## Background

A start-up sells helicopter training and demonstrations with a virtual-reality headset. It needs a single-seat helicopter simulator on a motion platform, open and without screen or cabin. The first machines go straight to flying schools and exhibition halls. About 20 a year will be built by a small machine and sheet-metal shop.

## Goals

- Carry a pilot of 120 kg and accelerate upward at 5 m/s².
- From level flight, one direction at a time: ±100 mm in surge, sway and heave; ±15° in roll and pitch; ±20° in yaw; at 0.3 m/s and 30°/s.
- Cyclic, collective and pedals whose forces are set by software, so that one station plays several helicopters. Held forces: 100 N at each hand grip, 250 N at a pedal.
- Travel: cyclic grip 110 mm each way, collective grip 140 mm in all, pedals ±65 mm.
- The platform stays up when power fails. An emergency stop to ISO 13850 is within the pilot's reach.
- The pilot climbs on and off the parked machine unaided.

## Constraints

- Parked and empty: at most 2.2 m high, on 2.1 x 2.1 m of floor, 500 kg without the drive cabinet.
- Rough use: 300 N on either hand grip, 700 N on a pedal, 500 N on a handhold, 1,500 N on a step.
- Supply 230 V, 6 kW. The drive cabinet stands apart.
- Indoors, on concrete with M16 bonded anchors, inside a fence whose gate switch joins the stop circuit.
- One fitter with hand tools can change any platform actuator while the machine stays anchored.
- Works cost: €45,000 without the cabinet. There is no money for moulds or dies, and two fitters build every machine.

---

## What the platform has to lift and reach

The moving mass is not known yet, so I take the worst case: the whole 450 kg machine plus a 120 kg pilot, 570 kg, as if all of it moved. Six actuators, each 900 mm long in level flight, lean to 52.5° at the bottom of the heave travel and carry there:

570 x (9.81 + 5) / (6 x 0.79) = 1.8 kN each.

Surge, sway and yaw are asked for as well as tilt, which settles the number of actuators. The height limit settles their form.

| Option | At the brief's limits | Result |
|---|---|---|
| Three actuators | Heave, roll and pitch only | Fails surge, sway and yaw |
| Six, motor in line with the screw | A 262 mm motor lengthens each leg; the parked deck rises 313 mm and the headrest reaches 2.24 m | Fails 2.2 m |
| Six, motor folded beside the cylinder | Headrest at 1.93 m | Chosen |

The lower joints stand in three pairs near a 1,440 mm circle, the upper ones near 1,040 mm. At ±15° of pitch a leg runs from 792 to 1,011 mm. I put the limit switches at 770 and 1,035 mm, a stroke of 265, which reaches ±18°.

## One leg, made six times

A 1 kW servomotor (3.2 N m rated, 9.5 peak) drives a 25 x 10 ball screw through a toothed belt, 24 to 36 teeth. One motor turn gives 6.67 mm.

- Force: 3.2 x 2π / 0.00667 x 0.87 = 2.6 kN rated, 7.8 kN peak, against 1.8 kN.
- Torque: 1.8 kN takes 2.2 N m. Speeding up the rotor and the screw comes on top, and the 9.5 N m peak is there for that.
- Speed: 3,000 rpm gives 333 mm/s. Heave at 0.3 m/s needs 260 mm/s.
- Holding: the motor's brake holds 6 N m; the parked weight asks for about 1.3 N m.

Two angular contact bearings, back to back, hold the screw. The 45 mm rod runs in a bronze bush, and the piston on PTFE bands. Four tie rods clamp the barrel, so it needs no large threads.

**If the belt breaks,** the brake no longer holds the screw. A second brake on each screw would cure this, but adds six bought units and length. Instead, a polyurethane ring 50 mm long catches the piston. I estimate 440 J for a fall from full stroke. Stopped in 26 mm by a linear spring, that is 2 x 440 / 0.026 = 34 kN. The rod's weakest section, 45 outside and 36.6 inside, then sees 63 MPa. A drop test must prove the energy and the ring. But the pilot falls with the leg and takes that jolt, so each screw must get the second brake after all, one that closes by itself when the belt parts, with the ring kept behind it. What the brakes cost, and the parked height and reach of the longer legs, have to be worked out.

## Joints that also stop the rod from spinning

Rod ends would be cheaper, but they tilt about 13°; these joints need 28° below and 47° above. A ball would also let the screw's 14 N m spin the rod. Cardans solve both, and the rod needs no key. Each has a ground cross on four sealed needle cups. The same cross and the same bearing block serve above and below: 12 crosses, 24 blocks, one drawing each. The cost aim decides that.

Each block has two M8 screws driven from its open side and a dowel under the leg, where no driver reaches. With the deck propped, a leg comes out whole.

## Control forces from software

Springs would give one fixed feel. Four geared servo units (48 N m rated, 120 peak) push the controls through rods with load cells.

| Control | Ratio | Held force | Needed |
|---|---|---|---|
| Cyclic | 65/50 | 48 x 1.3 / 0.524 = 119 N | 100 N |
| Collective | 152/50 | 48 x 3.04 / 0.370 = 394 N | 100 N |
| Pedals | 135/63.6 | 48 x 2.12 / 0.332 = 307 N | 250 N |

These are mid-travel values; toward the stops each crank turns further than its lever, and the torque on the lever rises. The units have no brakes, so every control ends on its own polyurethane stop inside the deck: ±15° for the cyclic, ±12.5° for the collective, about ±13° for the pedals. The pedals share a rocker, so one comes back as the other goes forward. Its bearing sits in a bridge that keeps the push of both feet off the servo unit.

The 22 x 3 cyclic tube sees 300 x 0.391 / 753 mm³ = 156 MPa where it leaves its socket, and a sideways pull adds 36 MPa of shear, so it is S355. Sideways, the upper bolt hole leaves only 470 mm³: at most 300 x 0.401 / 470 = 256 MPa. The 20 x 3 collective tube sees at most 300 x 0.315 / 349 mm³ = 271 MPa at its own bolt hole.

## Deck, steps and handhold

The deck is a welded ring frame of 40 mm square tube. Its wall is 5 mm so that M5 screws can be tapped straight into it, with no inserts. All threads are cut after welding, from one datum. A milled or cast deck would break the cost aim or need a pattern.

The ladder hangs from the deck and ends 194 mm above the floor. Its three treads and its top make four equal rises of 983 / 4 = 246 mm; two treads would leave three of 983 / 3 = 328 mm, more than the 300 mm that ladders usually keep to, and uneven steps can trip the pilot. If the longer legs with screw brakes park the deck higher, the first rise grows, so the ladder must then be drawn again to match. At 15° of roll from level flight the foot still clears the floor by about 90 mm. Low, steeply tilted poses could bring it onto the floor, so the controller works out the foot's height in every pose and bars those under 40 mm. A leg that falls on a broken belt could still drive it into the floor, which the screw brakes must prevent too. The grab pole, 30 x 4 in S355, sees 500 x 0.644 / 1,884 mm³ = 171 MPa at its foot.

## Materials and processes at 20 a year

| Pieces | Material | Process | What it asks of the shape |
|---|---|---|---|
| Bearing housings, collars, rods | C45 | Turned | Coaxial seats cut in one chucking |
| Forks | 42CrMo4 | Turned, milled | Ears left standing from round bar |
| Crosses and their pins | 16MnCr5 | Turned, hardened, ground | Grinding stock on journals |
| Bearing blocks | C45 | Milled | One block for both hands |
| Belt housings, pistons, control levers, connector boxes | 6061-T6 | Milled or turned | Mostly flat plates with one outline |
| Frame, trays, ladder | S235 | Sawn or laser cut, welded | Square tube, flat plate, simple bends |
| Stick, collective tube, pole, seat plate | S355 | Sawn, bent or laser cut | Stock tube and plate |
| Deck skin | 5052-H32 | Laser cut, some flanged | 5 mm top and belly, 3 mm sides |

Motors, screws, bearings, belts, servo units, load cells, grips, seat, harness and stop button are bought.

## Cables across moving joints

Each motor's power and feedback cables are clipped to the belt housing and loop to a connector box on the base. An earth strap bridges each lower joint. One 16 mm loom climbs a rear leg to the deck. It carries 48 V at most, so no mains voltage reaches the pilot's deck.

## Building and servicing

1. Build and close the six legs on the bench, peeling the joint shims to the measured gaps.
2. Set the legs on the three corner plates, add the upper pads, and lower the base over its floor studs.
3. Screw the belly sheet under the welded deck and bolt the deck down with 12 M10 screws.
4. Fit servo units, controls and wiring from above, then the rest of the skin.
5. Add ladder, pole, pedal arms, stick, collective and seat.

Side covers and a pedal hatch give access later.

## Check against the brief

| Target | Verdict |
|---|---|
| 120 kg at 5 m/s² | To be tested: with even loading 1.8 kN a leg against 2.6 rated; uneven loading is not worked out, and must be before release |
| Platform travel | Met as drawn, without the screw brakes: heave ±157 mm, roll and pitch ±18°, yaw past ±22°; surge and sway reach ±130 mm |
| 0.3 m/s, 30°/s | Met: up to 260 mm/s of leg speed against 333 |
| Held control forces | Met: 119, 394 and 307 N |
| Control travel | Met between the stops: cyclic at least 129 mm each way, collective 160 mm, pedals at least ±73 mm; the pilot's reach to the cyclic's forward end is open |
| Stays up without power | Met by the motors' brakes when power alone fails; missed when a belt breaks: until each screw has its own brake, the leg drops onto its buffer, which is to be tested |
| Emergency stop | Two-contact button on the seat's right side, 221 mm below the cushion's top. That a strapped-in pilot reaches it isn't shown: the reach must be worked out, and the box moved up if the hand falls short; circuit to be tested with the cabinet |
| Unaided access | To be tested on the first machine: four equal rises of 246 mm as drawn, without the screw brakes, with the grab pole at the top; the rises must be made equal again at the parked height with them |
| Height, floor | Met as drawn, without the screw brakes: 1.93 m; about 1.8 x 1.85 m |
| 500 kg | Met by estimate as drawn, 450 kg without the screw brakes; to be weighed with them |
| Rough use | Stick 256, collective tube 271, pole 171 MPa against a yield of 355; pedal lever at its stop 700 x 0.230 / 1,500 mm³ = 107 against 240; lower tread 1,500 x 0.066 / 1,406 mm³ = 70 against 235: met there; whole load paths to be tested |
| 230 V, 6 kW | To be tested: lifting takes 8.4 kN x 0.3 / 0.87 = 2.9 kW at the motor shafts and the servo units 4 x 48 V x 6.7 A = 1.3 kW at rating; the controller slows the platform before the joint peak passes 6 kW |
| M16 anchors, fence | Anchors met, with 12; the gate switch is to be tested with the cabinet's stop circuit |
| Actuator change in place | Provided for; to be tested on the first machine |
| €45,000 | Not costed. Common joints, stock tube, flat plates and no tooling serve it, but the sum, screw brakes included, has to be drawn up before the first machine is ordered |

One weakness stays: the pilot must lean forward for the last of the cyclic's forward travel, because the seat cushion keeps the stick from standing closer. The shoulder straps hold the pilot back, so this is still open: the stick's bend must be redrawn, and a seat with a shorter cushion bought, to bring the grip nearer.

The model below still has no screw brakes. I won't release it for building until they are drawn in, because a pilot can be hurt without them.

design.py (build123d, millimetres) builds the pieces and their assembly, and ends with product, the parts list, where each made piece names the folder of its shop programs. Part 1 of 5:

FILE: design.py
"""Single-seat helicopter simulator on a six-leg electric motion base."""

import math
from collections import defaultdict
from typing import NamedTuple

from build123d import *


# ---------------------------------------------------------------- hexapod
LOW_R, LOW_HALF, LOW_Z = 718, 73, 90  # lower cardans: from the middle, half a pair, height
UP_R, UP_HALF, UP_Z = 510, 95, 705  # upper cardans
SHORTEST, STROKE = 765, 265  # a leg between its cardans, as it meets its lower buffer; from limit switch to limit switch
LOW_RUN_OUT, TOP_RUN_OUT = 5, 15  # from each switch to its buffer; the lower buffer gives 26 more
TRAVEL = LOW_RUN_OUT + STROKE + TOP_RUN_OUT  # buffer to buffer; the controller keeps between the switches
NEUTRAL = 900  # a leg in level flight: from here the deck rolls and pitches 18 degrees each way
CORNERS = (0, 120, 240)
PLAY, TIGHT, LEAD_IN = 0.04, 0.03, 0.5  # running fit, press fit, chamfer

# ---------------------------------------------------------------- base
PLATE_T, FACING = 19, 1  # corner plates and joint pads are faced by so much
PLATE_HALF = [(146, 633), (226, 679), (156, 800)]
ANCHORS = [(s * x, y) for x, y in ((156, 753), (122, 660)) for s in (1, -1)]  # M16 floor anchors in holes of 18
TUBE, BEAM_WALL, TUBE_WALL = 40, 3, 5  # square tube; the deck frame's wall is tapped M5
BEAM_L, BEAM_R, BEAM_SCREWS = 1070, 515, (-520, -492, 492, 520)
PLATE_ROW = [(x, 652) for x in (-33, -11, 11, 33)]  # four open M8 threads
BOX_Y, BOX_W, BOX_H, BOX_FACE, BOX_HEEL = 779, 42, 32, 104, 116  # connector box; the lengths of its outer and its inner face
BOX_SPLAY, BOX_WING, POWER_SOCKET_X, SIGNAL_SOCKET_OUT = 30, 38, 25, 15  # its wings turn away, so that fingers pass between the plugs' nuts
BOX_WALL, BOX_FRONT, BOX_BACK, WING_WALL, POWER_ROOM, SIGNAL_ROOM = 4, 6, 10, 5, 76, 24  # its roof, walls and chambers
BOX_PORT_Z, BOX_SCREW_PITCH, POWER_GLAND_X, ELBOW_H, ELBOW_L = 15, (86, 30), 14, 20, 26
GASKET_T, GASKET_SQUEEZE, BOX_EARTH_Y = 2, 0.4, 722
BOX_0 = PLATE_T + GASKET_T - GASKET_SQUEEZE
EARTH_AT, EARTH_Z, EARTH_LUG_T = (134, 772), 67, 0.8  # the strap's screws: in the corner plate, and in the lower fork
LOOM_SOCKET_AT, LOOM_SOCKET_PITCH = (-124, 793), 48

# ---------------------------------------------------------------- cardans
GAP, EAR_R = 64, 20  # between the ears of a fork, and between two bearing blocks
BLOCK_T, BLOCK_FOOT, BLOCK_NECK, BLOCK_H = 22, 76, 30, LOW_Z - PLATE_T
BLOCK_SCREW_X, BLOCK_GRIP, HEAD_ROOM_D, TOE_W, TOE_L = 29, 18, 14, 22, 18  # two M8 from the open side, in the heel and in a toe beside the leg
BLOCK_DOWEL, DOWEL_PROUD, DOWEL_SUNK = 10, 11, 13  # under the leg, where no driver reaches, a dowel takes the shear
CUP_BORE, CUP_D, CUP_L, CUP_ROOM = 20, 26, 18, 15.3  # sealed needle cup BK2018-RS
CUP_SEAT, JOURNAL, NEEDLE_CIRCLE = 25.98, 19.99, 20.03  # 26 N6, 20 h6, and the needles once the cup is pressed in
THRUST_BORE, THRUST_D, THRUST_T = 21, 36, 1.5  # washers between the cross and the ears take the side load
SHIM_T = 0.5  # a shim behind each washer is peeled to the measured gap, for 0.02 to 0.06 of end play
CLIP_GROOVE, CLIP_W, CLIP_0 = 27.2, 1.3, CUP_L  # DIN 472 26 x 1.2
CROSS_W, CROSS_L, CROSS_NECK, CROSS_BLANK, ROOT_R = 34, GAP - 2 * (THRUST_T + SHIM_T) - PLAY, 32, 68, 0.5
JOURNAL_END = GAP / 2 + CUP_ROOM - 0.5  # clear of the cup's floor
GREASE_WAY, PIN_GROOVE, PIN_GROOVE_W = 5, 18, 5  # one nipple feeds all four cups
FORK_D, FORK_FLOOR, FORK_WEB, FORK_FILLET, GAP_FILLET, FORK_SCREW_R = 108, 60, 5, 3, 12, 48.5
HEAD_D, HEAD_FLOOR, HEAD_FACE = 118, 55, 67  # upper fork
FORK_SCREW_ANGLES, NUT_ROOM, NUT_ROOM_DEPTH = (50, 130, 230, 310), 42, 6

# ---------------------------------------------------------------- leg: z from the lower cardan, x toward the motor
HOUSING_0, HOUSING_1, HOUSING_D, HOUSING_W, HOUSING_END = 82, 132, 130, 84, 140
POCKET_TOP, POCKET_D, POCKET_MOTOR_D = 121, 67, 47  # belt room
MOTOR_X, TENSION = 94.5, 1.6  # centres of a belt 340-5M on 24 and 36 teeth; travel of the motor
MOTOR_W, MOTOR_L, MOTOR_CAP, MOTOR_FLANGE = 80, 262, 42, 10
MOTOR_PILOT, MOTOR_PCD, MOTOR_SHAFT, SHAFT_END, SHAFT_SHOULDER = 70, 90, 19, 92, 127  # servo flange 80
STATOR_D, STATOR_0, STATOR_1, WINDING_HEAD, MAGNETS_D, BRAKE_0, BRAKE_1, BRAKE_FACE = 70, 152, 292, 14, 42, 300, 326, 332
ROTOR_SHAFT, ROTOR_BEARING_D, ROTOR_BEARING_W, ROTOR_BEARING_Z = 25, 47, 12, (136, 340)  # two 6005
ENCODER_0, ENCODER_D, CODE_DISC = HOUSING_1 + MOTOR_L - MOTOR_CAP, 64, 366
ENCODER_HALF, ENCODER_BEVEL = MOTOR_W / 2 - 3, 18
PLUG_X, POWER_Y, SIGNAL_Y, PLUG_TOP, POWER_PLUG_L, SIGNAL_PLUG_L = MOTOR_X + 54, 15, -16, 330, 66, 50
CLAMP_Z, CLAMP_X, CLAMP_Y, END_SCREW_Y = 107, HOUSING_END + 7, 9, 25
POWER_D, SIGNAL_D = 10, 6
BELT_PITCH, BELT_W, BELT_BACK, BELT_LINE, SCREW_TEETH, MOTOR_TEETH = 5, 25, 1.6, 0.57, 36, 24  # HTD 5M
TOOTH_DEPTH, TOOTH_ROOT_R, TOOTH_TIP_R, TOOTH_FLANK = 2.2, 1.6, 0.48, 6  # groove H5M of ISO 13050
PULLEY_0, PULLEY_1, FLANGE_T, FLANGE_D, FLANGE_FLARE, SLEEVE_D = 91.5, 118.5, 1.5, 62, 0.5, 26
KEY, KEY_L, KEY_SUNK, KEY_ROOM, KEY_Z = 6, 20, 3.5, 2.8, 105  # DIN 6885 A 6 x 6 x 20
BEARING_BORE, BEARING_D, BEARING_W, BEARING_0 = 20, 47, 14, 134  # two 7204 BEGAP back to back
BEARING_1 = BEARING_0 + 2 * BEARING_W
FOOT_SPIGOT, FOOT_0, FOOT_1, RING_THREAD, SEAL_D, SEAL_W = 62, 122, 171, 52, 37, 7
BARREL_D, BARREL_BORE, BARREL_0, BARREL_1 = 85, 75, 138, 550
O_RING_GROOVE, O_RING_W, O_RING_Z = 71.8, 2.8, (145, 545)  # O-rings 72 x 2
SCREW_D, SCREW_LEAD, SCREW_0, TIP_D, TIP_0, TIP_1 = 25, 10, 80, 15, 592, 608  # ball screw
BUFFER_BORE, BUFFER_D, BUFFER_L, BUFFER_0 = 36, 58, 50, 167  # it catches a leg that falls from full stroke: 440 J in 26, at 34 kN
SCREW_WAY, TOP_BUFFER_D, BUFFER_CUP_D = 27, 66, 70
PISTON_0, PISTON_1, PISTON_D, NECK_D = BUFFER_0 + BUFFER_L, 245, 74.4, 44.5  # on the lower buffer; its neck passes the upper one
STRIKER_D, STRIKER_T, POCKET_PLAY = 68, 5, 0.2  # a steel ring in the piston's mouth meets the buffer
NUT_0, NUT_FLANGE, NUT_L, NUT_D, NUT_RIM, NUT_PCD, NUT_ANGLES = PISTON_0 + STRIKER_T, 10, 50, 40, 62, 51, (0, 45, 135, 180, 225, 315)  # DIN 69051
NUT_SEAT = NUT_0 + NUT_FLANGE
LUBE_Z, LUBE_ANGLE, LUBE_GROOVE, LUBE_W = NUT_0 + NUT_FLANGE / 2, 22.5, 68, 4  # a groove round the piston feeds the nut at any angle of the rod
PORT_ANGLE, PORT_Z = 180, LUBE_Z + LOW_RUN_OUT  # the barrel's nipple meets that groove when the leg stands on its lower switch
BAND_W, BAND_GROOVE, BAND_LAND, MAGNET_Z, MAGNET_W, MAGNET_GROOVE = 5.6, 72, 1, 237.5, 5, 68
BAND_Z = (LUBE_Z - LUBE_W / 2 - BAND_LAND - BAND_W, LUBE_Z + LUBE_W / 2 + BAND_LAND)
AIR_D, AIR_R = 6, 27.5  # two holes let the air through striker and piston
ROD_PLAY, BUSH_TIGHT, SOFT_TIGHT = 0.06, 0.09, 0.4  # as ground, before the chrome; press of the bush, and of seals and buffers
ROD_D, ROD_BORE, ROD_0, ROD_THREAD, FINE, STUB_L, RELIEF = 45, 33, 277, 36, 1.5, 22, 4
ROD_1, ROD_FLATS, ROD_FLAT_L = SHORTEST - HEAD_FACE, 42, 12
COLLAR_D, COLLAR_0, COLLAR_1, BOSS_D, BOSS_1, GREASE_Z = 128, 540, 564, 62, 585, 557
BUSH_D, BUSH_0, BUSH_1 = 52, 543, 583
CAP_D, CAP_1, CAP_ROUND, CAP_SCREW_R, CAP_SCREW_ANGLES, SCALLOP_R = 106, 599, 12, 47.5, (32, 148, 212, 328), 10.5
WIPER_D, WIPER_W = 55, 7
TIE_D, TIE_R, TIE_ANGLES, TIE_0, TIE_1, TIE_THREAD = 8, 55, (60, 120, 240, 300), 117, 576, 18
SWITCH_Z, BREATHER_Z = [MAGNET_Z + MAGNET_W / 2 + LOW_RUN_OUT + s for s in (0, STROKE)], 185

# ---------------------------------------------------------------- deck
DECK_0, DECK_1, SKIN, PANEL, STEEL = 785, 980, 5, 3, 8
FRONT_X, FRONT_Y, WIDE_X, WIDE_Y, REAR_Y, CORNER_ANGLE = 330, -985, 610, 190, 430, 30
LIP = 22  # top and belly stand this far outside the frame
FRAME_0, FRAME_1 = DECK_0 + SKIN, DECK_1 - SKIN
FRAME_H, FRAME_MID, TRAY_Z = FRAME_1 - FRAME_0, (FRAME_0 + FRAME_1) / 2, FRAME_0 + STEEL
RAIL_Z = (FRAME_H - TUBE) / 2
CROSS_RAIL_Y = (-610, -220, 40)
BULKHEAD_Y, BULKHEAD_HALF, BULKHEAD_T = FRONT_Y + LIP, 312, 10
FRONT_SCREWS = [(s * x, z) for x in (217, 283) for z in (60, -54) for s in (1, -1)]
FLANGE_SCREWS, FLANGE_SCREW_Y = (-300, -245, -150, -75, 0, 75, 150, 245, 300), FRONT_Y + 7
SIDE_SCREWS, COVER_SCREWS, SIDE_LID_SCREWS = (60, 665, 840, 920, 1060), (210, 400, 580), (82, 138, 498, 546, 780, 1020)  # along a side rail
NOSE_BRACKET, FLOOR_BRACKET = [(70, 55), (126, 55)], [(450, 42), (450, 67), (498, 67), (546, 67)]  # their screws: along that rail, and inward
COVER_0, COVER_1, POSTS_ALONG, REAR_POST_X = 150, 612, (630, 1090), 380
CORNER_SCREW, CORNER_LID_SCREW, REAR_SCREWS, REAR_LID_SCREWS = 80, 55, (-330, 0, 330), (-300, -100, 100, 300)
NOSE_SCREWS = (-130, 0, 130)
SIDE_FLANGE_SCREWS = range(-500, 501, 100)  # from the middle of a side panel
PAD_HALF, PAD_IN, PAD_OUT = 152, 412, 588  # upper joint pad
PAD_0 = UP_Z + BLOCK_H
PAD_BOLTS, PAD_DOWELS = [(s * 88, -r) for r in (428, 530) for s in (1, -1)], [(-125, -440), (125, -440)]
HATCH_HALF, HATCH_0, HATCH_1, HATCH_T, HATCH_LAP = 232, -865, -548, 5, 24
POLE_AT, POLE_D, POLE_TOP, POLE_FOOT_D, POLE_FOOT_T, POLE_PCD = (-283, 290), 30, 1632, 76, 8, 58
LOOM_AT, LOOM_D, LOOM_LEG, LOOM_BESIDE, LOOM_CLIP_Z = (-120, 330), 16, 6, 17.5, (430, 460)
LADDER_W, LADDER_0, LADDER_TOP_OUT, LADDER_OUT, LADDER_IN, LADDER_KNEE = 270, 194, 56, 435, 321, (17, 798)
LADDER_FLANGE, TREAD_Z, TREAD_W, TREAD_H, BEND_R = 25, (737, 491, 246), 76, 30, 4  # four equal rises from the floor to the ladder's top

# ---------------------------------------------------------------- flight controls
CYCLIC_THROW, COLLECTIVE_THROW, PEDAL_THROW = 15, 12.5, 13  # each way, to a polyurethane stop
PEDAL_BACK = 12.8  # one pedal has come back so far when the other meets its stop
LINK_Z, LINK_L, CELL_L, STUD, JAM_NUT, RIGGING = 885, 160, 30, 14, 4, 5  # pushrods, with spare thread to set their length
BALL_W, EYE_W, EYE_L, SPACER_H = 12, 9, 36, 5  # rod end ISO 12240-4 K, M8
BALL_OFF = BALL_W / 2 + SPACER_H
LOADER_W, LOADER_D, LOADER_H, LOADER_FLANGE, LOADER_PITCH = 104, 96, 60, 8, 86
CRANK_R, CRANK_T, CRANK_PCD, CRANK_PILOT, CRANK_SCREWS = 50, 12, 34, 16, range(30, 360, 60)
CRANK_DOWEL, CRANK_DOWEL_PROUD, CRANK_DOWEL_SUNK, CRANK_DOWELS = 6, 5, 11, (0, 180)  # two dowels between the screws carry a loader's torque
CRANK_DOWEL_PLAY = 0.06  # in the loader's flange, so that both go in beside its pilot
CRANK_0 = LINK_Z - BALL_OFF - CRANK_T
PIVOT_D, PIVOT_SEAT, PIVOT_TIGHT, STAND_T, STAND_FOOT_H = 12, 14, 0.05, 16, 14
PIVOT_L = 58  # the stick's pin ends inside the gimbal ring, clear of the pitch lever
PIVOT_PRESS, PIVOT_JOURNAL, GIMBAL_PIN_L = 21, PIVOT_D - PLAY, 30  # journals 12 e7: a bush closes to 12 when it is pressed in
CYCLIC_Y, CYCLIC_Z = -500, 950
GIMBAL_X, GIMBAL_Y, GIMBAL_T, GIMBAL_BAR, GIMBAL_AXIS = 80, 60, 44, 14, 32  # the pivots lie so far above its underside
HANGER_L, HANGER_T, HANGER_H, HANGER_PITCH = 66, 24, FRAME_1 - STEEL - CYCLIC_Z, 46
LEVER_T, LEVER_W, LEVER_SCREW, LEVER_ROWS = 22, 20, 20, (0, -22)  # four screws in two rows
STOP_BALL_D, STOP_BALL_ARM, TAIL_W, TAIL_L, TAIL_PIN = 30, 135, 24, 121, 33  # a ball under the stick runs in a square gate
GATE_X, GATE_Y, GATE_H, GATE_PITCH = 120, 140, 28, (96, 124)
SOCKET_T, SOCKET_W, SOCKET_TOP, SOCKET_DEPTH, SOCKET_BOLTS, WIRE_OUT, SADDLE_Z, SADDLE_PITCH = 30, 42, 133, 50, (96, 123), 75, 62, 28
DRAW_SCREW, WIRE_PORT = 106, 71  # one screw draws the stick against the socket's front; two close the cross way by which its lead is fished out
STICK_D, STICK_WALL, STICK_R, STICK_BEND, STICK_RUNS, GRIP_DEPTH = 22, 3, 66, 70, (225, 100, 58), 40
COLLECTIVE_AT, COLLECTIVE_UP, HUB_T, HUB_REACH = (312, 275, 1037), 29, 30, 75
HUB_ARM_W, STOP_SLEEVE_D, STOP_SLEEVE_ARM, STOP_PIN_WALL = 24, 20, 90, 5  # its arm swings between two sleeved pins under the deck
HUB_R, HUB_NOSE_W, COLLECTIVE_SCREW, COLLECTIVE_HEEL, COLLECTIVE_FLANK, COLLECTIVE_LEAD = 50, 34, 66, 74, 47, 92
GUARD_GAP, GUARD_ANGLES, GUARD_SCREWS = 1.5, (-40, -52), [(41, -42), (50, -53)]  # a guard before and one behind the hub close the slot between the stands
LEVER_D, LEVER_0, LEVER_1, LEVER_BOLT = 20, 30, 370, 55
LEVER_WIRE, LEAD_HOLE = HUB_REACH + 15, 6
PEDAL_X, PEDAL_Y, PEDAL_Z, PEDAL_ARM, BAR_D, BAR_L, BAR_STUB, BAR_WASHER = 85, -735, 820, 332, 20, 106, 16, 3
ARM_W, ARM_WALL, ARM_0, ARM_1, ARM_BOLT, TONGUE_1 = 25, 2, 150, 352, 182, 230  # from the pedal's pivot
PEDAL_T, STUB_END = ARM_W - 2 * ARM_WALL - 0.2, 0.3 - ARM_W - BAR_WASHER
ROCKER_R = PEDAL_X - PEDAL_T / 2 - BALL_OFF
PEDAL_LINK, PEDAL_PAD_0, PEDAL_PAD_1 = 135, 89, 115  # from the pivot: the pushrod, and the pad that meets the stop
PEDAL_STOP_D, PEDAL_STOP_T = 20, 8
SPOOL_H, SPOOL_D, SPOOL_BORE, SPOOL_SPIGOT, SPOOL_PCD = PEDAL_Z + PEDAL_LINK - LINK_Z, 74, 44, 48, 60  # between the pedals' loader and their rocker
SPOOL_SCREWS = range(0, 360, 45)  # they clamp the rocker on the spool
ROCKER_BEARING_BORE, ROCKER_BEARING_D, ROCKER_BEARING_W, BALL_CIRCLE, BALL_D = 70, 90, 10, 80, 5.6  # ball bearing 61814
SPOOL_SEAT, BRIDGE_BORE, ROCKER_FLOAT = 70.01, 90.02, 2  # 70 k5 and 90 H7: the outer ring slides, and finds the loader's height
BRIDGE_1, BRIDGE_T, BRIDGE_EAR = 925, 20, 18
BRIDGE_SCREWS, BRIDGE_DOWELS, CHEEK_TOE = (-90, -124), (-76, -142), -202  # from the pedals' pivot
BOARD_AT, BOARD_L, BOARD_W, BOARD_T, BOARD_R, BOARD_INSET, BOARD_LIFT = (110, -320), 110, 70, 1.6, 2, 5, 10
BOARD_INLET, CELL_SOCKETS = (-20, 27), [(x, -27) for x in range(-36, 37, 18)]

# ---------------------------------------------------------------- seat
SEAT_Y, SEAT_W, SEAT_BOLT_X, SEAT_BOLT_Y = 60, 420, 178, 228
SILL_W, SILL_T, RISER_L, RISER_FLANGE, RISER_TOP = 50, 20, 410, 40, 1093
SLIDE_X, SLIDE_Y, PAN_0, PAN_1, SEAM_Z, BELLOWS_1, CUSHION_1 = 165, 140, 1115, 1167, 1212, 1282, 1362
SEAM_HALF, SEAM_RIVET_X, PAN_RIVET_X, PAN_BEAD, SCOOP_HALF, SCOOP_TOP, SCOOP_H, SCOOP_DEPTH = 212, 195, -45, 3, 105, 150, 22, 8
BACK_AT, BACK_LEAN, BACK_H, BACK_T, PAD_T = (0, 228, 1345), 14, 448, 96, 14
STRAP_X, STRAP_W, STRAP_T, STRAP_BOLT_Z, POST_X = 82, 46, 2, 88, 42
BACK_GAP_W, BACK_GAP, SEAT_FRAME_W = 280, 16, 370
LAP_AT, LAP_BOLT_Z, LAP_ADJUSTER_X, ANCHOR_L, ANCHOR_T = (0, 176, CUSHION_1), 1312, 128, 40, 3  # the lap belt, bolted to the seat's frame behind the bolsters
STOP_Y, STOP_Z, STOP_W, STOP_SCREWS = -100, 1141, 60, [(20, 20), (-20, -20)]
STOP_GLAND, STOP_WIRE_Y = 22, 190  # its cable leaves so far from the seat, and enters the deck there

# ---------------------------------------------------------------- standard sizes
PITCH = {3: 0.5, 4: 0.7, 5: 0.8, 6: 1, 8: 1.25, 10: 1.5, 12: 1.5, 16: 1.5, 20: 1.5, 25: 1.5}  # from M12: gland threads
CLEAR = {3: 3.4, 4: 4.5, 5: 5.5, 6: 6.6, 8: 9, 10: 11}
CAP_HEAD = {3: (5.5, 2.5), 4: (7, 3), 5: (8.5, 4), 6: (10, 5), 8: (13, 6), 10: (16, 8)}  # ISO 4762: head, key
BUTTON_HEAD = {4: (7.6, 2.2, 2.5), 5: (9.5, 2.75, 3), 6: (10.5, 3.3, 4), 8: (14, 4.4, 5), 10: (17.5, 5.5, 6)}  # ISO 7380
NUT = {6: (10, 5.2), 8: (13, 6.8)}  # ISO 7040
SUNK = 2.24  # ISO 10642: head over thread
NIPPLE_HEAD = [(4.5, 6), (6.5, 8), (4.5, 11), (0, 11)]  # DIN 71412

X, Y, Z = Vector(1, 0, 0), Vector(0, 1, 0), Vector(0, 0, 1)
UP = (Align.CENTER, Align.CENTER, Align.MIN)


# ================================================================ features
def sin(a):
    return math.sin(math.radians(a))


def cos(a):
    return math.cos(math.radians(a))


def tan(a):
    return math.tan(math.radians(a))


def polar(r, angles, z=0, x=0, y=0):
    return [(x + r * cos(a), y + r * sin(a), z) for a in angles]


def grid(dx, dy, z=0, x=0, y=0):
    return [(x + i * dx / 2, y + j * dy / 2, z) for i in (-1, 1) for j in (-1, 1)]


def level(points, z):
    return [(*tuple(p)[:2], z) for p in points]


def mirrored(half):
    return [*half, *[(-p[0], *p[1:]) for p in reversed(half)]]


class Bore(NamedTuple):
    """A hole from its mouth. thread: how deep it is tapped, d being the thread's size; sink: the mouth's chamfer or countersink, across."""
    at: Vector
    along: Vector
    d: float
    depth: float
    through: bool = False
    thread: float = 0
    ream: bool = False
    flat: bool = False
    point: bool = False
    sink: float = 0


def drilled(points, along, d, depth, through=True, **more):
    return [Bore(Vector(p), along, d, depth, through, **more) for p in points]


def tapped(points, along, m, thread, through=False):
    return drilled(points, along, m, thread if through else thread + 3 * PITCH[m], through, thread=thread)


def reamed(points, along, d, depth, through=True):
    return drilled(points, along, d, depth, through, ream=True, sink=d + 2 * LEAD_IN)


def drill(holes):
    """Cuts the holes in the piece that is being built, one pattern for each size."""
    patterns = defaultdict(list)
    for hole in holes:
        patterns[hole._replace(at=None, along=None)].append(Plane(hole.at, z_dir=hole.along))
    for hole, mouths in patterns.items():
        with Locations(*mouths):
            if hole.thread:
                Cylinder(hole.d / 2, hole.thread, align=UP, mode=Mode.SUBTRACT)
            if hole.depth > hole.thread:
                Cylinder((hole.d - (PITCH[hole.d] if hole.thread else 0)) / 2, hole.depth, align=UP, mode=Mode.SUBTRACT)
            if hole.point:
                with Locations((0, 0, hole.depth)):
                    Cone(hole.d / 2, 0, 0.3 * hole.d, align=UP, mode=Mode.SUBTRACT)
            if hole.sink:
                Cone(hole.sink / 2, hole.d / 4, hole.sink / 2 - hole.d / 4, align=UP, mode=Mode.SUBTRACT)


def outline(points, plane=Plane.XY):
    """A sketch through corners (x, y), or (x, y, radius)."""
    with BuildSketch(plane, mode=Mode.PRIVATE) as sketch:
        corners = [tuple(p[:2]) for p in points]
        turn = sum(a[0] * b[1] - a[1] * b[0] for a, b in zip(corners, corners[1:] + corners[:1]))
        Polygon(*(corners if turn > 0 else corners[::-1]), align=None)
        for x, y, radius in (p for p in points if len(p) == 3):
            corner = sketch.vertices().sort_by_distance((x, y, 0))[0]
            fillet(corner, radius) if radius > 0 else chamfer(corner, -radius)
    return sketch.sketch


def half_section(profile, x=0):
    """The sketch of a turned piece, from corners (diameter, z), or (diameter, z, chamfer); a negative chamfer is a radius."""
    return outline([(x + p[0] / 2, p[1], *[-c for c in p[2:]]) for p in profile], Plane.XZ)


def sleeve(bore, d, z0, z1, edge=0):
    """The profile of a plain ring."""
    return [(a, z, edge) if edge and a else (a, z) for a, z in ((bore, z0), (d, z0), (d, z1), (bore, z1))]


def rounded_box(x0, x1, y0, y1, r, plane=Plane.XY):
    with BuildSketch(plane, mode=Mode.PRIVATE) as sketch:
        with Locations(((x0 + x1) / 2, (y0 + y1) / 2)):
            RectangleRounded(x1 - x0, y1 - y0, r)
    return sketch.sketch


def two_wheels(r0, r1, apart, plane=Plane.XY):
    """Two circles along x, and their tangents."""
    lean = math.degrees(math.acos((r0 - r1) / apart))
    with BuildSketch(plane, mode=Mode.PRIVATE) as sketch:
        with BuildLine():
            a, d = polar(r0, (lean, -lean))
            b, c = polar(r1, (lean, -lean), x=apart)
            ThreePointArc(a, (-r0, 0), d)
            Line(d, c)
            ThreePointArc(c, (apart + r1, 0), b)
            Line(b, a)
        make_face()
    return sketch.sketch


def hexagon(flats, z=0):
    with BuildSketch(Plane.XY.offset(z), mode=Mode.PRIVATE) as sketch:
        RegularPolygon(flats / 2, 6, major_radius=False)
    return sketch.sketch


def turned(profile, holes=()):
    with BuildPart() as piece:
        revolve(half_section(profile), Axis.Z)
        drill(holes)
    return piece.part


def plate(sketch, thickness, holes=(), windows=()):
    with BuildPart() as piece:
        extrude(sketch, thickness, dir=Z)
        for window in windows:
            extrude(window, thickness, dir=Z, mode=Mode.SUBTRACT)
        drill(holes)
    return piece.part


def on(at, z, x=None):
    return Plane(origin=at, x_dir=x, z_dir=z).location


def spot(place, *point):
    return (place * Pos(*point)).position


def way(place, direction):
    return spot(place, direction) - place.position


# ================================================================ the six legs' places
def leg_frames():
    """Front left and right of the pilot first, then on round the base."""
    frames = []
    for corner in CORNERS:
        for side in (1, -1):
            foot = Vector(side * LOW_HALF, LOW_R, LOW_Z).rotate(Axis.Z, corner - side * 120)
            head = Vector(side * UP_HALF, -UP_R, UP_Z).rotate(Axis.Z, corner)
            frames.append(on(foot, head - foot, (Z * side).cross(head - foot)))
    return frames, (head - foot).length


LEGS, LEG_L = leg_frames()
RISEN = LEG_L - SHORTEST  # the deck parks as drawn, on the brakes and clear of the lower switches
LIFT = math.sqrt(NEUTRAL ** 2 - LEG_L ** 2 + (UP_Z - LOW_Z) ** 2) - (UP_Z - LOW_Z)  # from there to level flight


def block_places(leg, upper=False):
    centre, across, up = spot(leg, 0, 0, LEG_L if upper else 0), way(leg, X), -Z if upper else Z
    return [on(centre + across * s * GAP / 2, across * s, up.cross(across * s)) for s in (1, -1)]


def block_feet(legs, upper):
    """Where the blocks' screws meet their plate, and where their dowels do."""
    screws, dowels = [], []
    for leg in legs:
        for block in block_places(leg, upper):
            ends = [spot(block, s * BLOCK_SCREW_X, -BLOCK_H, BLOCK_T / 2) for s in (1, -1)]
            under_leg, heel = sorted(ends, key=lambda p: (p - spot(leg, 0, 0, LEG_L / 2)).length)
            screws += [heel, spot(block, 0, -BLOCK_H, BLOCK_T + TOE_L / 2)]
            dowels.append(under_leg)
    return screws, dowels


def block_seats(legs, upper, thickness):
    """Dowel holes and threads of a plate that carries four bearing blocks."""
    screws, dowels = block_feet(legs, upper)
    face, into = (0, Z) if upper else (thickness, -Z)
    return reamed(level(dowels, face), into, BLOCK_DOWEL - TIGHT, thickness) + tapped(level(screws, face), into, 8, thickness, True)


# ================================================================ base
CORNER_PLATE = mirrored([(*p, 12) for p in PLATE_HALF])
BEAMS = [Rot(0, 0, c) * Pos(0, -BEAM_R, PLATE_T + TUBE / 2) for c in CORNERS]
BEAM_FEET = [p for beam in BEAMS for x in BEAM_SCREWS if (p := spot(beam, x, 0, -TUBE / 2)).Y > PLATE_HALF[0][1]]
CORNER_SEATS = block_seats((LEGS[2], LEGS[5]), False, PLATE_T)
CORNER_PLATE_HOLES = (
    CORNER_SEATS
    + drilled([(*p, PLATE_T) for p in ANCHORS], -Z, 18, PLATE_T)
    + tapped(BEAM_FEET + [(*p, PLATE_T) for p in PLATE_ROW], -Z, 8, PLATE_T, True)
    + tapped(grid(*BOX_SCREW_PITCH, PLATE_T, y=BOX_Y), -Z, 5, 13)
    + tapped(mirrored([(*EARTH_AT, PLATE_T)]) + [(0, BOX_EARTH_Y, PLATE_T)], -Z, 5, 12)
    + tapped(polar(LOOM_SOCKET_PITCH / 2, (0, 180), PLATE_T, *LOOM_SOCKET_AT), -Z, 5, 12))


def make_corner_plate():
    return plate(outline(CORNER_PLATE), PLATE_T, CORNER_PLATE_HOLES)


class Rail(NamedTuple):
    """Square tube along x; a mitre moves the cut by its tangent times y."""
    start: float
    end: float
    start_mitre: float
    end_mitre: float
    holes: list
    wall: float = TUBE_WALL


def square_tube(rail):
    with BuildPart() as piece:
        with BuildSketch(Plane.YZ.offset(rail.start - TUBE)):
            RectangleRounded(TUBE, TUBE, rail.wall + 1)
            RectangleRounded(TUBE - 2 * rail.wall, TUBE - 2 * rail.wall, 1, mode=Mode.SUBTRACT)
        extrude(amount=rail.end - rail.start + 2 * TUBE)
        split(bisect_by=Plane((rail.start, 0, 0), z_dir=(1, -tan(rail.start_mitre), 0)), keep=Keep.TOP)
        split(bisect_by=Plane((rail.end, 0, 0), z_dir=(1, -tan(rail.end_mitre), 0)), keep=Keep.BOTTOM)
        drill(rail.holes)
    return piece.part


TIE_BEAM = Rail(-BEAM_L / 2, BEAM_L / 2, 0, 0,  # the screws sit inside, and are reached through the upper wall
                drilled([(x, 0, TUBE / 2) for x in BEAM_SCREWS], -Z, 14, BEAM_WALL)
                + drilled([(x, 0, -TUBE / 2) for x in BEAM_SCREWS], Z, CLEAR[8], BEAM_WALL), BEAM_WALL)


def make_tie_beam():
    return square_tube(TIE_BEAM)


WING = Pos(BOX_FACE / 2, BOX_W / 2) * Rot(0, 0, -BOX_SPLAY)  # x along the wing's face, y out of it
BOX_OUTLINE = mirrored([(BOX_FACE / 2, BOX_W / 2, 4), (spot(WING, BOX_WING, 0, 0).X, spot(WING, BOX_WING, 0, 0).Y, 6), (BOX_HEEL / 2, -BOX_W / 2, 4)])
BOX_SCREWS = grid(*BOX_SCREW_PITCH)
POWER_CHAMBER = (-POWER_ROOM / 2, POWER_ROOM / 2, BOX_BACK - BOX_W / 2, BOX_W / 2 - BOX_FRONT, 6.5)
SIGNAL_CHAMBERS = mirrored([tuple(spot(WING, SIGNAL_SOCKET_OUT, -WING_WALL - SIGNAL_ROOM / 2, 0))])
POWER_SOCKETS = tapped(mirrored([(POWER_SOCKET_X, BOX_W / 2, BOX_PORT_Z)]), -Y, 20, BOX_FRONT + 2, True)
SIGNAL_SOCKETS = [hole for at, along in zip(mirrored([tuple(spot(WING, SIGNAL_SOCKET_OUT, 0, BOX_PORT_Z))]), mirrored([tuple(way(WING, -Y))]))
                  for hole in tapped([at], Vector(along), 16, WING_WALL + 4, True)]
POWER_GLANDS = tapped(mirrored([(POWER_GLAND_X, 0, BOX_H)]), -Z, 16, BOX_WALL, True)
SIGNAL_GLANDS = tapped(level(SIGNAL_CHAMBERS, BOX_H), -Z, 12, BOX_WALL, True)
BOX_EARTH = tapped([(0, -BOX_W / 2, BOX_PORT_Z)], Y, 5, BOX_BACK, True)
BOX_HOLES = drilled(BOX_SCREWS, Z, CLEAR[5], BOX_H) + BOX_EARTH + POWER_GLANDS + SIGNAL_GLANDS + POWER_SOCKETS + SIGNAL_SOCKETS


def box_chambers():
    return [rounded_box(*POWER_CHAMBER), *[disc(SIGNAL_ROOM, x, y) for x, y, _ in SIGNAL_CHAMBERS]]


def make_connector_box():
    """The motors' cores run through the middle chamber, the signals through the outer ones; the gasket closes all three. The sockets face away from the legs."""
    with BuildPart() as piece:
        extrude(outline(BOX_OUTLINE), BOX_H, dir=Z)
        for chamber in box_chambers():
            extrude(chamber, BOX_H - BOX_WALL, mode=Mode.SUBTRACT)
        drill(BOX_HOLES)
    return piece.part


def make_box_gasket():
    return plate(outline(BOX_OUTLINE), GASKET_T, drilled(BOX_SCREWS, Z, CLEAR[5], GASKET_T))


def make_anchor():
    with BuildPart() as piece:
        revolve(half_section([(0, -PLATE_T), (16, -PLATE_T), (16, 0), (30, 0), (30, 3), (16, 3), (16, 20, 1), (0, 20)]), Axis.Z)
        extrude(hexagon(24, 3), 13)
    return piece.part


def make_gland(m, cable):
    with BuildPart() as piece:
        revolve(half_section([(0, -7), (m, -7), (m, 5), (m + 3, 5), (m + 3, 19, 2), (0, 19)]), Axis.Z)
        extrude(hexagon(m + 3), 3.5)
        Hole(cable / 2)
    return piece.part


def make_elbow_gland(m, cable):
    """The elbow swivels on its hexagon; the cable leaves along y."""
    with BuildPart() as piece:
        revolve(half_section(sleeve(0, m, -7, ELBOW_H)), Axis.Z)
        extrude(hexagon(m + 3), 5)
        with Locations(Plane((0, 0, ELBOW_H), z_dir=Y)):
            add(turned([(0, -m / 2 - 3), (m + 1, -m / 2 - 3, -2.5), (m + 1, ELBOW_L - 14), (m + 3, ELBOW_L - 14), (m + 3, ELBOW_L, 2), (0, ELBOW_L)]))
        drill(drilled([(0, ELBOW_L, ELBOW_H)], -Y, cable, ELBOW_L + cable / 2) + drilled([(0, 0, -7)], Z, cable - 1, ELBOW_H + 7))
    return piece.part


def make_earth_lug():
    with BuildPart() as piece:
        extrude(two_wheels(5, 3.3, 9), EARTH_LUG_T, dir=Z)
        with Locations((9, 0, 0)):
            Cylinder(3, 10, align=UP)
        drill(drilled([(0, 0, 0)], Z, 5.3, EARTH_LUG_T) + drilled([(9, 0, 10)], -Z, 4.2, 8))
    return piece.part


def make_loom_clip():
    return plate(two_wheels(TIE_D / 2 + 2.5, LOOM_D / 2 + 2.5, LOOM_BESIDE), 10, drilled([(0, 0, 0)], Z, TIE_D, 10) + drilled([(LOOM_BESIDE, 0, 0)], Z, LOOM_D, 10))


def make_base_socket(m, d):
    with BuildPart() as piece:
        revolve(half_section([(0, -7), (m, -7), (m, 0), (d + 4, 0), (d + 4, 4), (d, 4), (d, 20, 1), (d - 4, 20), (d - 4, 8), (0, 8)]), Axis.Z)
        with Locations((d / 2 - 2.5, 0, 8)):
            Box(2, 2, 10, align=UP)  # key
    return piece.part


def make_loom_socket():
    """Its mouth is turned the same way as the connector box's wing beside it."""
    with BuildPart() as piece:
        extrude(around(0, 0, LOOM_SOCKET_PITCH + 12, 12, 5), 4)
        revolve(half_section(sleeve(0, 32, 0, 36)), Axis.Z)
        revolve(half_section(sleeve(LOOM_D + 0.4, LOOM_D + 7, 36, 52)), Axis.Z)
        with BuildSketch(Plane((0, 0, 19), z_dir=Y.rotate(Axis.Z, BOX_SPLAY))):
            Circle(15)
            Circle(13, mode=Mode.SUBTRACT)
        extrude(amount=28)
        drill(drilled(polar(LOOM_SOCKET_PITCH / 2, (0, 180)), Z, CLEAR[5], 4))
    return piece.part


# ================================================================ cardans
def block_outline():
    """The neck leaves room for the fork's ears at full sway."""
    half = [(BLOCK_FOOT / 2, -BLOCK_H, 1), (BLOCK_FOOT / 2, BLOCK_GRIP - BLOCK_H, 4), (EAR_R, -BLOCK_NECK, 20), (EAR_R, 0)]
    with BuildSketch(mode=Mode.PRIVATE) as sketch:
        add(outline(mirrored(half)))
        Circle(EAR_R)
    return sketch.sketch


def toe_outline():
    return rounded_box(-TOE_W / 2, TOE_W / 2, -BLOCK_H, BLOCK_GRIP - BLOCK_H, 2)


BLOCK_ENDS = mirrored([(BLOCK_SCREW_X, -BLOCK_H, BLOCK_T / 2)])  # each takes a screw or the dowel, so that one block serves both sides
BLOCK_BORE = reamed([(0, 0, BLOCK_T)], -Z, CUP_SEAT, BLOCK_T)
BLOCK_HOLES = (drilled([Vector(p) + Y * (BLOCK_H - BLOCK_NECK) for p in BLOCK_ENDS], -Y, HEAD_ROOM_D, BLOCK_H - BLOCK_NECK - BLOCK_GRIP, False, flat=True)
               + drilled([*BLOCK_ENDS, (0, -BLOCK_H, BLOCK_T + TOE_L / 2)], Y, CLEAR[8], BLOCK_GRIP)
               + reamed(BLOCK_ENDS, Y, BLOCK_DOWEL + TIGHT, DOWEL_PROUD + 1, False))


def make_bearing_block():
    with BuildPart() as piece:
        extrude(block_outline(), BLOCK_T, dir=Z)
        extrude(toe_outline(), BLOCK_T + TOE_L, dir=Z)
        drill(BLOCK_BORE + BLOCK_HOLES)
        with Locations((0, 0, CLIP_0)):
            Cylinder(CLIP_GROOVE / 2, CLIP_W, align=UP, mode=Mode.SUBTRACT)
    return piece.part


def both_ends(half):
    return [(d, -z, *edge) for d, z, *edge in reversed(half)] + half


CROSS = both_ends([(CROSS_BLANK, CROSS_W / 2), (CROSS_NECK, CROSS_W / 2, -0.8), (CROSS_NECK, CROSS_L / 2, LEAD_IN), (JOURNAL, CROSS_L / 2, -ROOT_R),
                   (JOURNAL, JOURNAL_END, 1), (0, JOURNAL_END)])
CROSS_HOLES = reamed([(CROSS_L / 2, 0, 0)], -X, CUP_BORE, CROSS_L)
CROSS_GREASE = (tapped([(0, -CROSS_W / 2, 0)], Y, 6, (CROSS_W - CUP_BORE) / 2 + 1, True)
                + [Bore(Z * s * JOURNAL_END, Z * -s, GREASE_WAY, JOURNAL_END - PIN_GROOVE / 2, True) for s in (1, -1)])
CROSS_PIN = both_ends([(PIN_GROOVE, PIN_GROOVE_W / 2), (CUP_BORE + TIGHT, PIN_GROOVE_W / 2), (CUP_BORE + TIGHT, CROSS_L / 2 - 1), (JOURNAL, CROSS_L / 2),
                       (JOURNAL, JOURNAL_END, 1), (GREASE_WAY, JOURNAL_END)])
CROSS_PIN_HOLES = drilled([(PIN_GROOVE / 2, 0, 0)], -X, 3, PIN_GROOVE)


def make_cross():
    """Two trunnions are turned on; the pressed pin gives the other two."""
    with BuildPart() as piece:
        revolve(half_section(CROSS), Axis.Z)
        Box(CROSS_L, CROSS_W, 2 * GAP, mode=Mode.INTERSECT)
        drill(CROSS_HOLES + CROSS_GREASE)
    return piece.part


def make_cross_pin():
    return turned(CROSS_PIN, CROSS_PIN_HOLES)


def make_needle_cup():
    return turned([(NEEDLE_CIRCLE, 0), (CUP_D, 0, LEAD_IN), (CUP_D, CUP_L, 0.3), (0, CUP_L), (0, CUP_ROOM), (NEEDLE_CIRCLE, CUP_ROOM)])


def make_angled_nipple():
    """Its head points along x."""
    head = turned([(0, 0), (4.5, 0), *NIPPLE_HEAD])
    with BuildPart() as piece:
        revolve(half_section([(0, -5), (6, -5), (6, 0), (8, 0), (8, 18, 1), (0, 18)]), Axis.Z)
        extrude(hexagon(9), 5)
        with Locations(Plane((2, 0, 14), z_dir=X)):
            add(head)
    return piece.part


def make_circlip(bore, d, thickness):
    with BuildPart() as piece:
        revolve(half_section(sleeve(bore, d, 0, thickness)), Axis.Z, 320)
    return piece.part


def fork(profile, d, floor, holes):
    with BuildPart() as piece:
        revolve(half_section(profile), Axis.Z)
        with BuildSketch(Plane.XZ) as beside:
            with Locations((0, floor)):
                Rectangle(2 * d, d, align=(Align.CENTER, Align.MAX))
                Rectangle(2 * EAR_R, floor, align=(Align.CENTER, Align.MAX), mode=Mode.SUBTRACT)
            Circle(EAR_R, mode=Mode.SUBTRACT)
            fillet(beside.vertices().sort_by_distance((0, floor, 0))[:2], FORK_FILLET)
        extrude(amount=d, both=True, mode=Mode.SUBTRACT)
        extrude(rounded_box(-GAP / 2, GAP / 2, -d, floor - FORK_WEB, GAP_FILLET, Plane.YZ), d, both=True, mode=Mode.SUBTRACT)
        drill(holes)
        with Locations(*[Plane(Y * s * (GAP / 2 + CLIP_0), z_dir=Y * s) for s in (1, -1)]):
            Cylinder(CLIP_GROOVE / 2, CLIP_W, align=UP, mode=Mode.SUBTRACT)
    return piece.part


def ear_bores(d):
    return [hole for s in (1, -1) for hole in reamed([Y * s * d / 2], Y * -s, CUP_SEAT, d / 2)]


def rod_stub(z):
    """The thread, with its relief, that goes into an end of the rod."""
    return [(ROD_THREAD - 2.4, z), (ROD_THREAD - 2.4, z + RELIEF), (ROD_THREAD, z + RELIEF), (ROD_THREAD, z + STUB_L, 1.2)]


EAR_TIP = -EAR_R - 1  # as turned, before the ears are rounded
LOWER_FORK = [(0, EAR_TIP), (FORK_D, EAR_TIP), (FORK_D, HOUSING_0, 1), (POCKET_D - PLAY, HOUSING_0), (POCKET_D - PLAY, HOUSING_0 + 3, LEAD_IN),
              (NUT_ROOM, HOUSING_0 + 3, LEAD_IN), (NUT_ROOM, HOUSING_0 - NUT_ROOM_DEPTH), (0, HOUSING_0 - NUT_ROOM_DEPTH)]
FORK_SCREWS = drilled(polar(FORK_SCREW_R, FORK_SCREW_ANGLES, FORK_FLOOR), Z, CLEAR[6], HOUSING_0 - FORK_FLOOR)
FORK_EARTH = tapped([(FORK_D / 2, 0, EARTH_Z)], -X, 5, 10)
UPPER_FORK = [(0, EAR_TIP), (HEAD_D, EAR_TIP), (HEAD_D, HEAD_FACE, 4), *rod_stub(HEAD_FACE), (0, HEAD_FACE + STUB_L)]


def make_lower_fork():
    return fork(LOWER_FORK, FORK_D, FORK_FLOOR, ear_bores(FORK_D) + FORK_SCREWS + FORK_EARTH)


def make_upper_fork():
    return fork(UPPER_FORK, HEAD_D, HEAD_FLOOR, ear_bores(HEAD_D))


# ================================================================ belt drive
def housing_outline(z=0):
    with BuildSketch(Plane.XY.offset(z), mode=Mode.PRIVATE) as sketch:
        Circle(HOUSING_D / 2)
        Rectangle(HOUSING_END, HOUSING_W, align=(Align.MIN, Align.CENTER))
        fillet(sketch.vertices().filter_by_position(Axis.X, 1, HOUSING_D / 2), 16)
        fillet(sketch.vertices().group_by(Axis.X)[-1], 4)
    return sketch.sketch


def belt_room(z=0):
    return two_wheels(POCKET_D / 2, POCKET_MOTOR_D / 2, MOTOR_X, Plane.XY.offset(z))


def motor_seat(z=0):
    """Oblong, so that the motor slides out to tension the belt."""
    with BuildSketch(Plane.XY.offset(z), mode=Mode.PRIVATE) as sketch:
        with Locations((MOTOR_X, 0)):
            SlotCenterToCenter(TENSION, MOTOR_PILOT)
    return sketch.sketch


SEAT_DEPTH, PULLEY_WAY, COVER_T = 4, 40, 8
SQUARE = (45, 135, 225, 315)
COVER_SCREW_XY = [(58, 34), (58, -34), (126, 0)]
END_SCREWS = [(HOUSING_END, s * END_SCREW_Y, CLAMP_Z) for s in (1, -1)]  # they close the threads for the belt's tensioning tool
HOUSING_HOLES = (
    reamed([(0, 0, HOUSING_1)], -Z, FOOT_SPIGOT, HOUSING_1 - POCKET_TOP)
    + drilled([(MOTOR_X, 0, HOUSING_1)], -Z, PULLEY_WAY, HOUSING_1 - POCKET_TOP)
    + tapped(polar(TIE_R, TIE_ANGLES, HOUSING_1), -Z, TIE_D, 18)
    + tapped(polar(MOTOR_PCD / 2, SQUARE, HOUSING_1, MOTOR_X), -Z, 5, 12)
    + tapped(polar(FORK_SCREW_R, FORK_SCREW_ANGLES, HOUSING_0), Z, 6, 15)
    + tapped([(*p, HOUSING_0) for p in COVER_SCREW_XY], Z, 4, 10)
    + tapped([(HOUSING_END, 0, CLAMP_Z)], -X, 4, 10) + tapped(END_SCREWS, -X, 5, 10))


def make_belt_housing():
    with BuildPart() as piece:
        extrude(housing_outline(HOUSING_0), HOUSING_1 - HOUSING_0)
        extrude(belt_room(HOUSING_0), POCKET_TOP - HOUSING_0, dir=Z, mode=Mode.SUBTRACT)
        extrude(motor_seat(HOUSING_1), -SEAT_DEPTH, mode=Mode.SUBTRACT)
        drill(HOUSING_HOLES)
    return piece.part


def cover_outline():
    with BuildSketch(mode=Mode.PRIVATE) as sketch:
        half = HOUSING_W / 2 - 1
        Polygon((44, -half), (108, -half), (135, -14), (135, 14), (108, half), (44, half), align=None)
        fillet(sketch.vertices().filter_by_position(Axis.X, 100, 140), 16)
        Circle(FORK_D / 2 + 0.5, mode=Mode.SUBTRACT)
    return sketch.sketch


COVER_HOLES = drilled([(*p, 0) for p in COVER_SCREW_XY], Z, CLEAR[4], COVER_T, sink=4 * SUNK)


def make_belt_cover():
    return plate(cover_outline(), COVER_T, COVER_HOLES)


def tip_circle(teeth):
    return teeth * BELT_PITCH / math.pi - 2 * BELT_LINE


def toothed(teeth):
    """Grooves with a round floor and flanks that open outward over rounded tips."""
    tip = tip_circle(teeth) / 2
    apex = tip - TOOTH_DEPTH + TOOTH_ROOT_R - TOOTH_ROOT_R / sin(TOOTH_FLANK)
    groove = outline([(apex, 0, TOOTH_ROOT_R), *[(tip + 1, s * (tip + 1 - apex) * tan(TOOTH_FLANK)) for s in (-1, 1)]])
    with BuildSketch(Plane.XY.offset(PULLEY_0), mode=Mode.PRIVATE) as sketch:
        Circle(tip)
        with PolarLocations(0, teeth):
            add(groove, mode=Mode.SUBTRACT)
        fillet([v for v in sketch.vertices() if math.hypot(v.X, v.Y) > tip - 0.01], TOOTH_TIP_R)
    return sketch.sketch


def pulley(teeth, bore, top):
    with BuildPart() as piece:
        extrude(toothed(teeth), PULLEY_1 - PULLEY_0)
        revolve(half_section(sleeve(0, 31, PULLEY_0, top, LEAD_IN)), Axis.Z)
        drill(reamed([(0, 0, top)], -Z, bore, top - PULLEY_0))
        Box(bore / 2 + KEY_ROOM, KEY, HOUSING_1, align=(Align.MIN, Align.CENTER, Align.MIN), mode=Mode.SUBTRACT)
    return piece.part


def make_screw_pulley():
    return pulley(SCREW_TEETH, BEARING_BORE, PULLEY_1)


def make_motor_pulley():
    return pulley(MOTOR_TEETH, MOTOR_SHAFT, SHAFT_SHOULDER)

def make_pulley_flange():
    """It lies on the pulley with z = 0, and its rim flares away from the belt."""
    face = [(BEARING_BORE + 0.3, 0), (tip_circle(SCREW_TEETH), 0), (FLANGE_D, FLANGE_FLARE)]
    return turned(face + [(d, z + FLANGE_T) for d, z in reversed(face)])


SEAL_SLEEVE = sleeve(BEARING_BORE, SLEEVE_D, PULLEY_1 + FLANGE_T, BEARING_0, LEAD_IN)


def make_seal_sleeve():
    return turned(SEAL_SLEEVE)


def make_belt():
    big, small = tip_circle(SCREW_TEETH) / 2 + PLAY, tip_circle(MOTOR_TEETH) / 2 + PLAY
    with BuildPart() as piece:
        extrude(two_wheels(big + BELT_BACK, small + BELT_BACK, MOTOR_X), BELT_W / 2, both=True)
        extrude(two_wheels(big, small, MOTOR_X), BELT_W, both=True, mode=Mode.SUBTRACT)
    return piece.part


def key_outline(x=0):
    with BuildSketch(Plane.YZ.offset(x), mode=Mode.PRIVATE) as sketch:
        with Locations((0, KEY_Z)):
            SlotOverall(KEY_L, KEY, rotation=90)
    return sketch.sketch


def make_key():
    with BuildPart() as piece:
        extrude(key_outline(), KEY)
    return piece.part


def make_motor_case():
    """Flange, fluted housing with both bearing seats, and two angled sockets."""
    half, (front, rear) = MOTOR_W / 2, ROTOR_BEARING_Z
    with BuildPart() as piece:
        extrude(rounded_box(-half, half, -half, half, 7, Plane.XY.offset(HOUSING_1)), MOTOR_FLANGE)
        with BuildSketch(Plane.XY.offset(HOUSING_1 + MOTOR_FLANGE)) as fluted:
            Rectangle(MOTOR_W, MOTOR_W)
            with GridLocations(MOTOR_W, MOTOR_W, 2, 2):
                RectangleRounded(30, 30, 8, mode=Mode.SUBTRACT)
            fillet([v for v in fluted.vertices() if max(abs(v.X), abs(v.Y)) > half - 1], 3)
        extrude(amount=MOTOR_L - MOTOR_CAP - MOTOR_FLANGE)
        with Locations((0, 0, HOUSING_1 - 3)):
            Cylinder((MOTOR_PILOT - PLAY) / 2, 3, align=UP)
        for y, d in ((POWER_Y, 26), (SIGNAL_Y, 22)):
            extrude(rounded_box(half - 10, PLUG_X - MOTOR_X + d / 2, y - d / 2, y + d / 2, 8, Plane.XY.offset(PLUG_TOP)), ENCODER_0 - PLUG_TOP)
            drill(drilled([(PLUG_X - MOTOR_X, y, PLUG_TOP)], Z, 16, 12))
        revolve(half_section([(0, SHAFT_SHOULDER), (ROTOR_SHAFT + 1, SHAFT_SHOULDER), (ROTOR_SHAFT + 1, front), (ROTOR_BEARING_D, front), (ROTOR_BEARING_D, STATOR_0 - 4),
                              (STATOR_D, STATOR_0 - 4), (STATOR_D, BRAKE_FACE), (ROTOR_SHAFT + 8, BRAKE_FACE), (ROTOR_SHAFT + 8, rear), (ROTOR_BEARING_D, rear),
                              (ROTOR_BEARING_D, ENCODER_0), (0, ENCODER_0)]), Axis.Z, mode=Mode.SUBTRACT)
        drill(drilled(polar(MOTOR_PCD / 2, SQUARE, HOUSING_1), Z, CLEAR[6], MOTOR_FLANGE))
    return piece.part


def make_motor_stator():
    """Lamination stack with twelve slot mouths, and the potted winding heads."""
    with BuildPart() as piece:
        revolve(half_section(sleeve(MAGNETS_D + 1, STATOR_D, STATOR_0 + WINDING_HEAD, STATOR_1 - WINDING_HEAD)), Axis.Z)
        with PolarLocations(MAGNETS_D / 2, 12):
            Box(4, 2, STATOR_1, align=UP, mode=Mode.SUBTRACT)
        revolve(half_section(sleeve(MAGNETS_D + 5, STATOR_D - 4, STATOR_0, STATOR_1, 2)), Axis.Z)
    return piece.part


def make_motor_brake():
    """Coil pot and armature plate, released."""
    return turned([(ROTOR_SHAFT + 3, BRAKE_0), (STATOR_D, BRAKE_0, 1), (STATOR_D, BRAKE_1 - 4), (STATOR_D - 6, BRAKE_1 - 4), (STATOR_D - 6, BRAKE_1), (ROTOR_SHAFT + 3, BRAKE_1)])


def make_encoder_board():
    with BuildPart() as piece:
        revolve(half_section(sleeve(0, ENCODER_D, CODE_DISC + 5, CODE_DISC + 5 + BOARD_T)), Axis.Z)
        with Locations((14, 0, CODE_DISC + 2.5)):
            Box(8, 10, 2.5, align=UP)  # read head
    return piece.part


def cap_bevel(angle, along=Z):
    """The middle of a bevelled corner of the encoder's cap, z outward."""
    out = Vector(cos(angle), sin(angle))
    return on(out * (2 * ENCODER_HALF - ENCODER_BEVEL) * cos(45) + Z * (ENCODER_0 + MOTOR_CAP / 2), out, along)


CAP_SCREW_BEVELS, SWITCH_BEVEL = (45, -45), 135  # a socket for a limit switch on each corner that faces the barrel


def make_encoder_cap():
    half = ENCODER_HALF
    with BuildPart() as piece:
        extrude(outline(mirrored([(half, -half, -ENCODER_BEVEL), (half, half, -ENCODER_BEVEL)]), Plane.XY.offset(ENCODER_0)), MOTOR_CAP)
        chamfer(piece.edges().group_by(Axis.Z)[-1], 3)
        drill(drilled([(0, 0, ENCODER_0)], Z, ENCODER_D, MOTOR_CAP - 4))
        for d, sink, angles in ((4, 4 * SUNK, CAP_SCREW_BEVELS), (8, 0, (SWITCH_BEVEL, -SWITCH_BEVEL))):
            drill([Bore(cap_bevel(a).position, way(cap_bevel(a), -Z), d, 6, sink=sink) for a in angles])
    return piece.part


def make_switch_plug():
    """Angled: its lead leaves along x."""
    with BuildPart() as piece:
        revolve(half_section([(0, -5), (8, -5), (8, 0), (10, 0), (10, 12, 1), (0, 12)]), Axis.Z)
        with Locations(Plane((0, 0, 7), z_dir=X)):
            Cylinder(3.5, 18, align=UP)
        drill(drilled([(18, 0, 7)], -X, 2.9, 8))
    return piece.part


def make_motor_rotor():
    """Shaft, magnet stack, brake disc and code disc."""
    with BuildPart() as piece:
        for d, z0, z1 in ((ROTOR_SHAFT - PLAY, SHAFT_SHOULDER, CODE_DISC), (MAGNETS_D, STATOR_0 + WINDING_HEAD, STATOR_1 - WINDING_HEAD),
                          (56, BRAKE_1 + 0.2, BRAKE_FACE - 0.2), (36, CODE_DISC, CODE_DISC + 2)):
            revolve(half_section(sleeve(0, d, z0, z1)), Axis.Z)
        revolve(half_section([(0, SHAFT_END), (MOTOR_SHAFT, SHAFT_END, LEAD_IN), (MOTOR_SHAFT, SHAFT_SHOULDER), (0, SHAFT_SHOULDER)]), Axis.Z)
        extrude(key_outline(MOTOR_SHAFT / 2 - KEY_SUNK), KEY, mode=Mode.SUBTRACT)
        drill(tapped([(0, 0, SHAFT_END)], Z, 6, 13))
    return piece.part


def make_plug(d, length, cable):
    return turned([(0, 10), (16, 10), (16, 0), (d, 0, 1), (d, -18, 1), (d - 3, -18), (d - 3, 14 - length), (d - 1, 14 - length), (d - 1, -length, 3),
                   (cable + 0.4, -length), (cable + 0.4, 8 - length), (0, 8 - length)])


def make_cable_clamp():
    with BuildPart() as piece:
        extrude(rounded_box(HOUSING_END, HOUSING_END + 14, -15, 17, 3, Plane.XY.offset(CLAMP_Z)), 5, both=True)
        for y, d in ((CLAMP_Y, POWER_D), (-CLAMP_Y, SIGNAL_D)):
            drill(drilled([(CLAMP_X, y, CLAMP_Z - 5)], Z, d + 0.4, 10))
        drill(drilled([(HOUSING_END, 0, CLAMP_Z)], X, CLEAR[4], 14))
    return piece.part


# ================================================================ cylinder
def o_ring_groove(z):
    return [(BARREL_BORE - 0.1, z - O_RING_W / 2), (O_RING_GROOVE, z - O_RING_W / 2), (O_RING_GROOVE, z + O_RING_W / 2), (BARREL_BORE - 0.1, z + O_RING_W / 2)]


def piston_groove(d, z, width):
    return [(PISTON_D, z), (d, z), (d, z + width), (PISTON_D, z + width)]


def rod_socket(z, inward):
    """The thread and its relief in an end of the rod."""
    thread_end, floor = z + inward * (STUB_L + 1), z + inward * (STUB_L + 1 + RELIEF)
    return [(ROD_D - ROD_PLAY, z, 1), (ROD_THREAD, z), (ROD_THREAD, thread_end), (ROD_THREAD + 0.6, thread_end), (ROD_THREAD + 0.6, floor), (ROD_BORE, floor)]


RING_RELIEF, RING_NOSE = BEARING_0 - 4, BEARING_0 - 3
BEARING_HOUSING = [
    (RING_THREAD, FOOT_0), (FOOT_SPIGOT - PLAY, FOOT_0, LEAD_IN), (FOOT_SPIGOT - PLAY, HOUSING_1), (92, HOUSING_1, LEAD_IN), (92, BARREL_0, 1.5),
    (BARREL_BORE - 0.1, BARREL_0), *o_ring_groove(O_RING_Z[0]), (BARREL_BORE - 0.1, 152, 1), (BUFFER_CUP_D, 152, -1), (BUFFER_CUP_D, FOOT_1, 1),
    (BUFFER_D, FOOT_1, -1.5), (BUFFER_D, BUFFER_0), (SCREW_WAY, BUFFER_0), (SCREW_WAY, BEARING_1 + 1), (40, BEARING_1 + 1), (40, BEARING_1),
    (BEARING_D, BEARING_1), (BEARING_D, BEARING_0 - 1, LEAD_IN), (RING_THREAD + 0.6, BEARING_0 - 1), (RING_THREAD + 0.6, RING_RELIEF), (RING_THREAD, RING_RELIEF)]
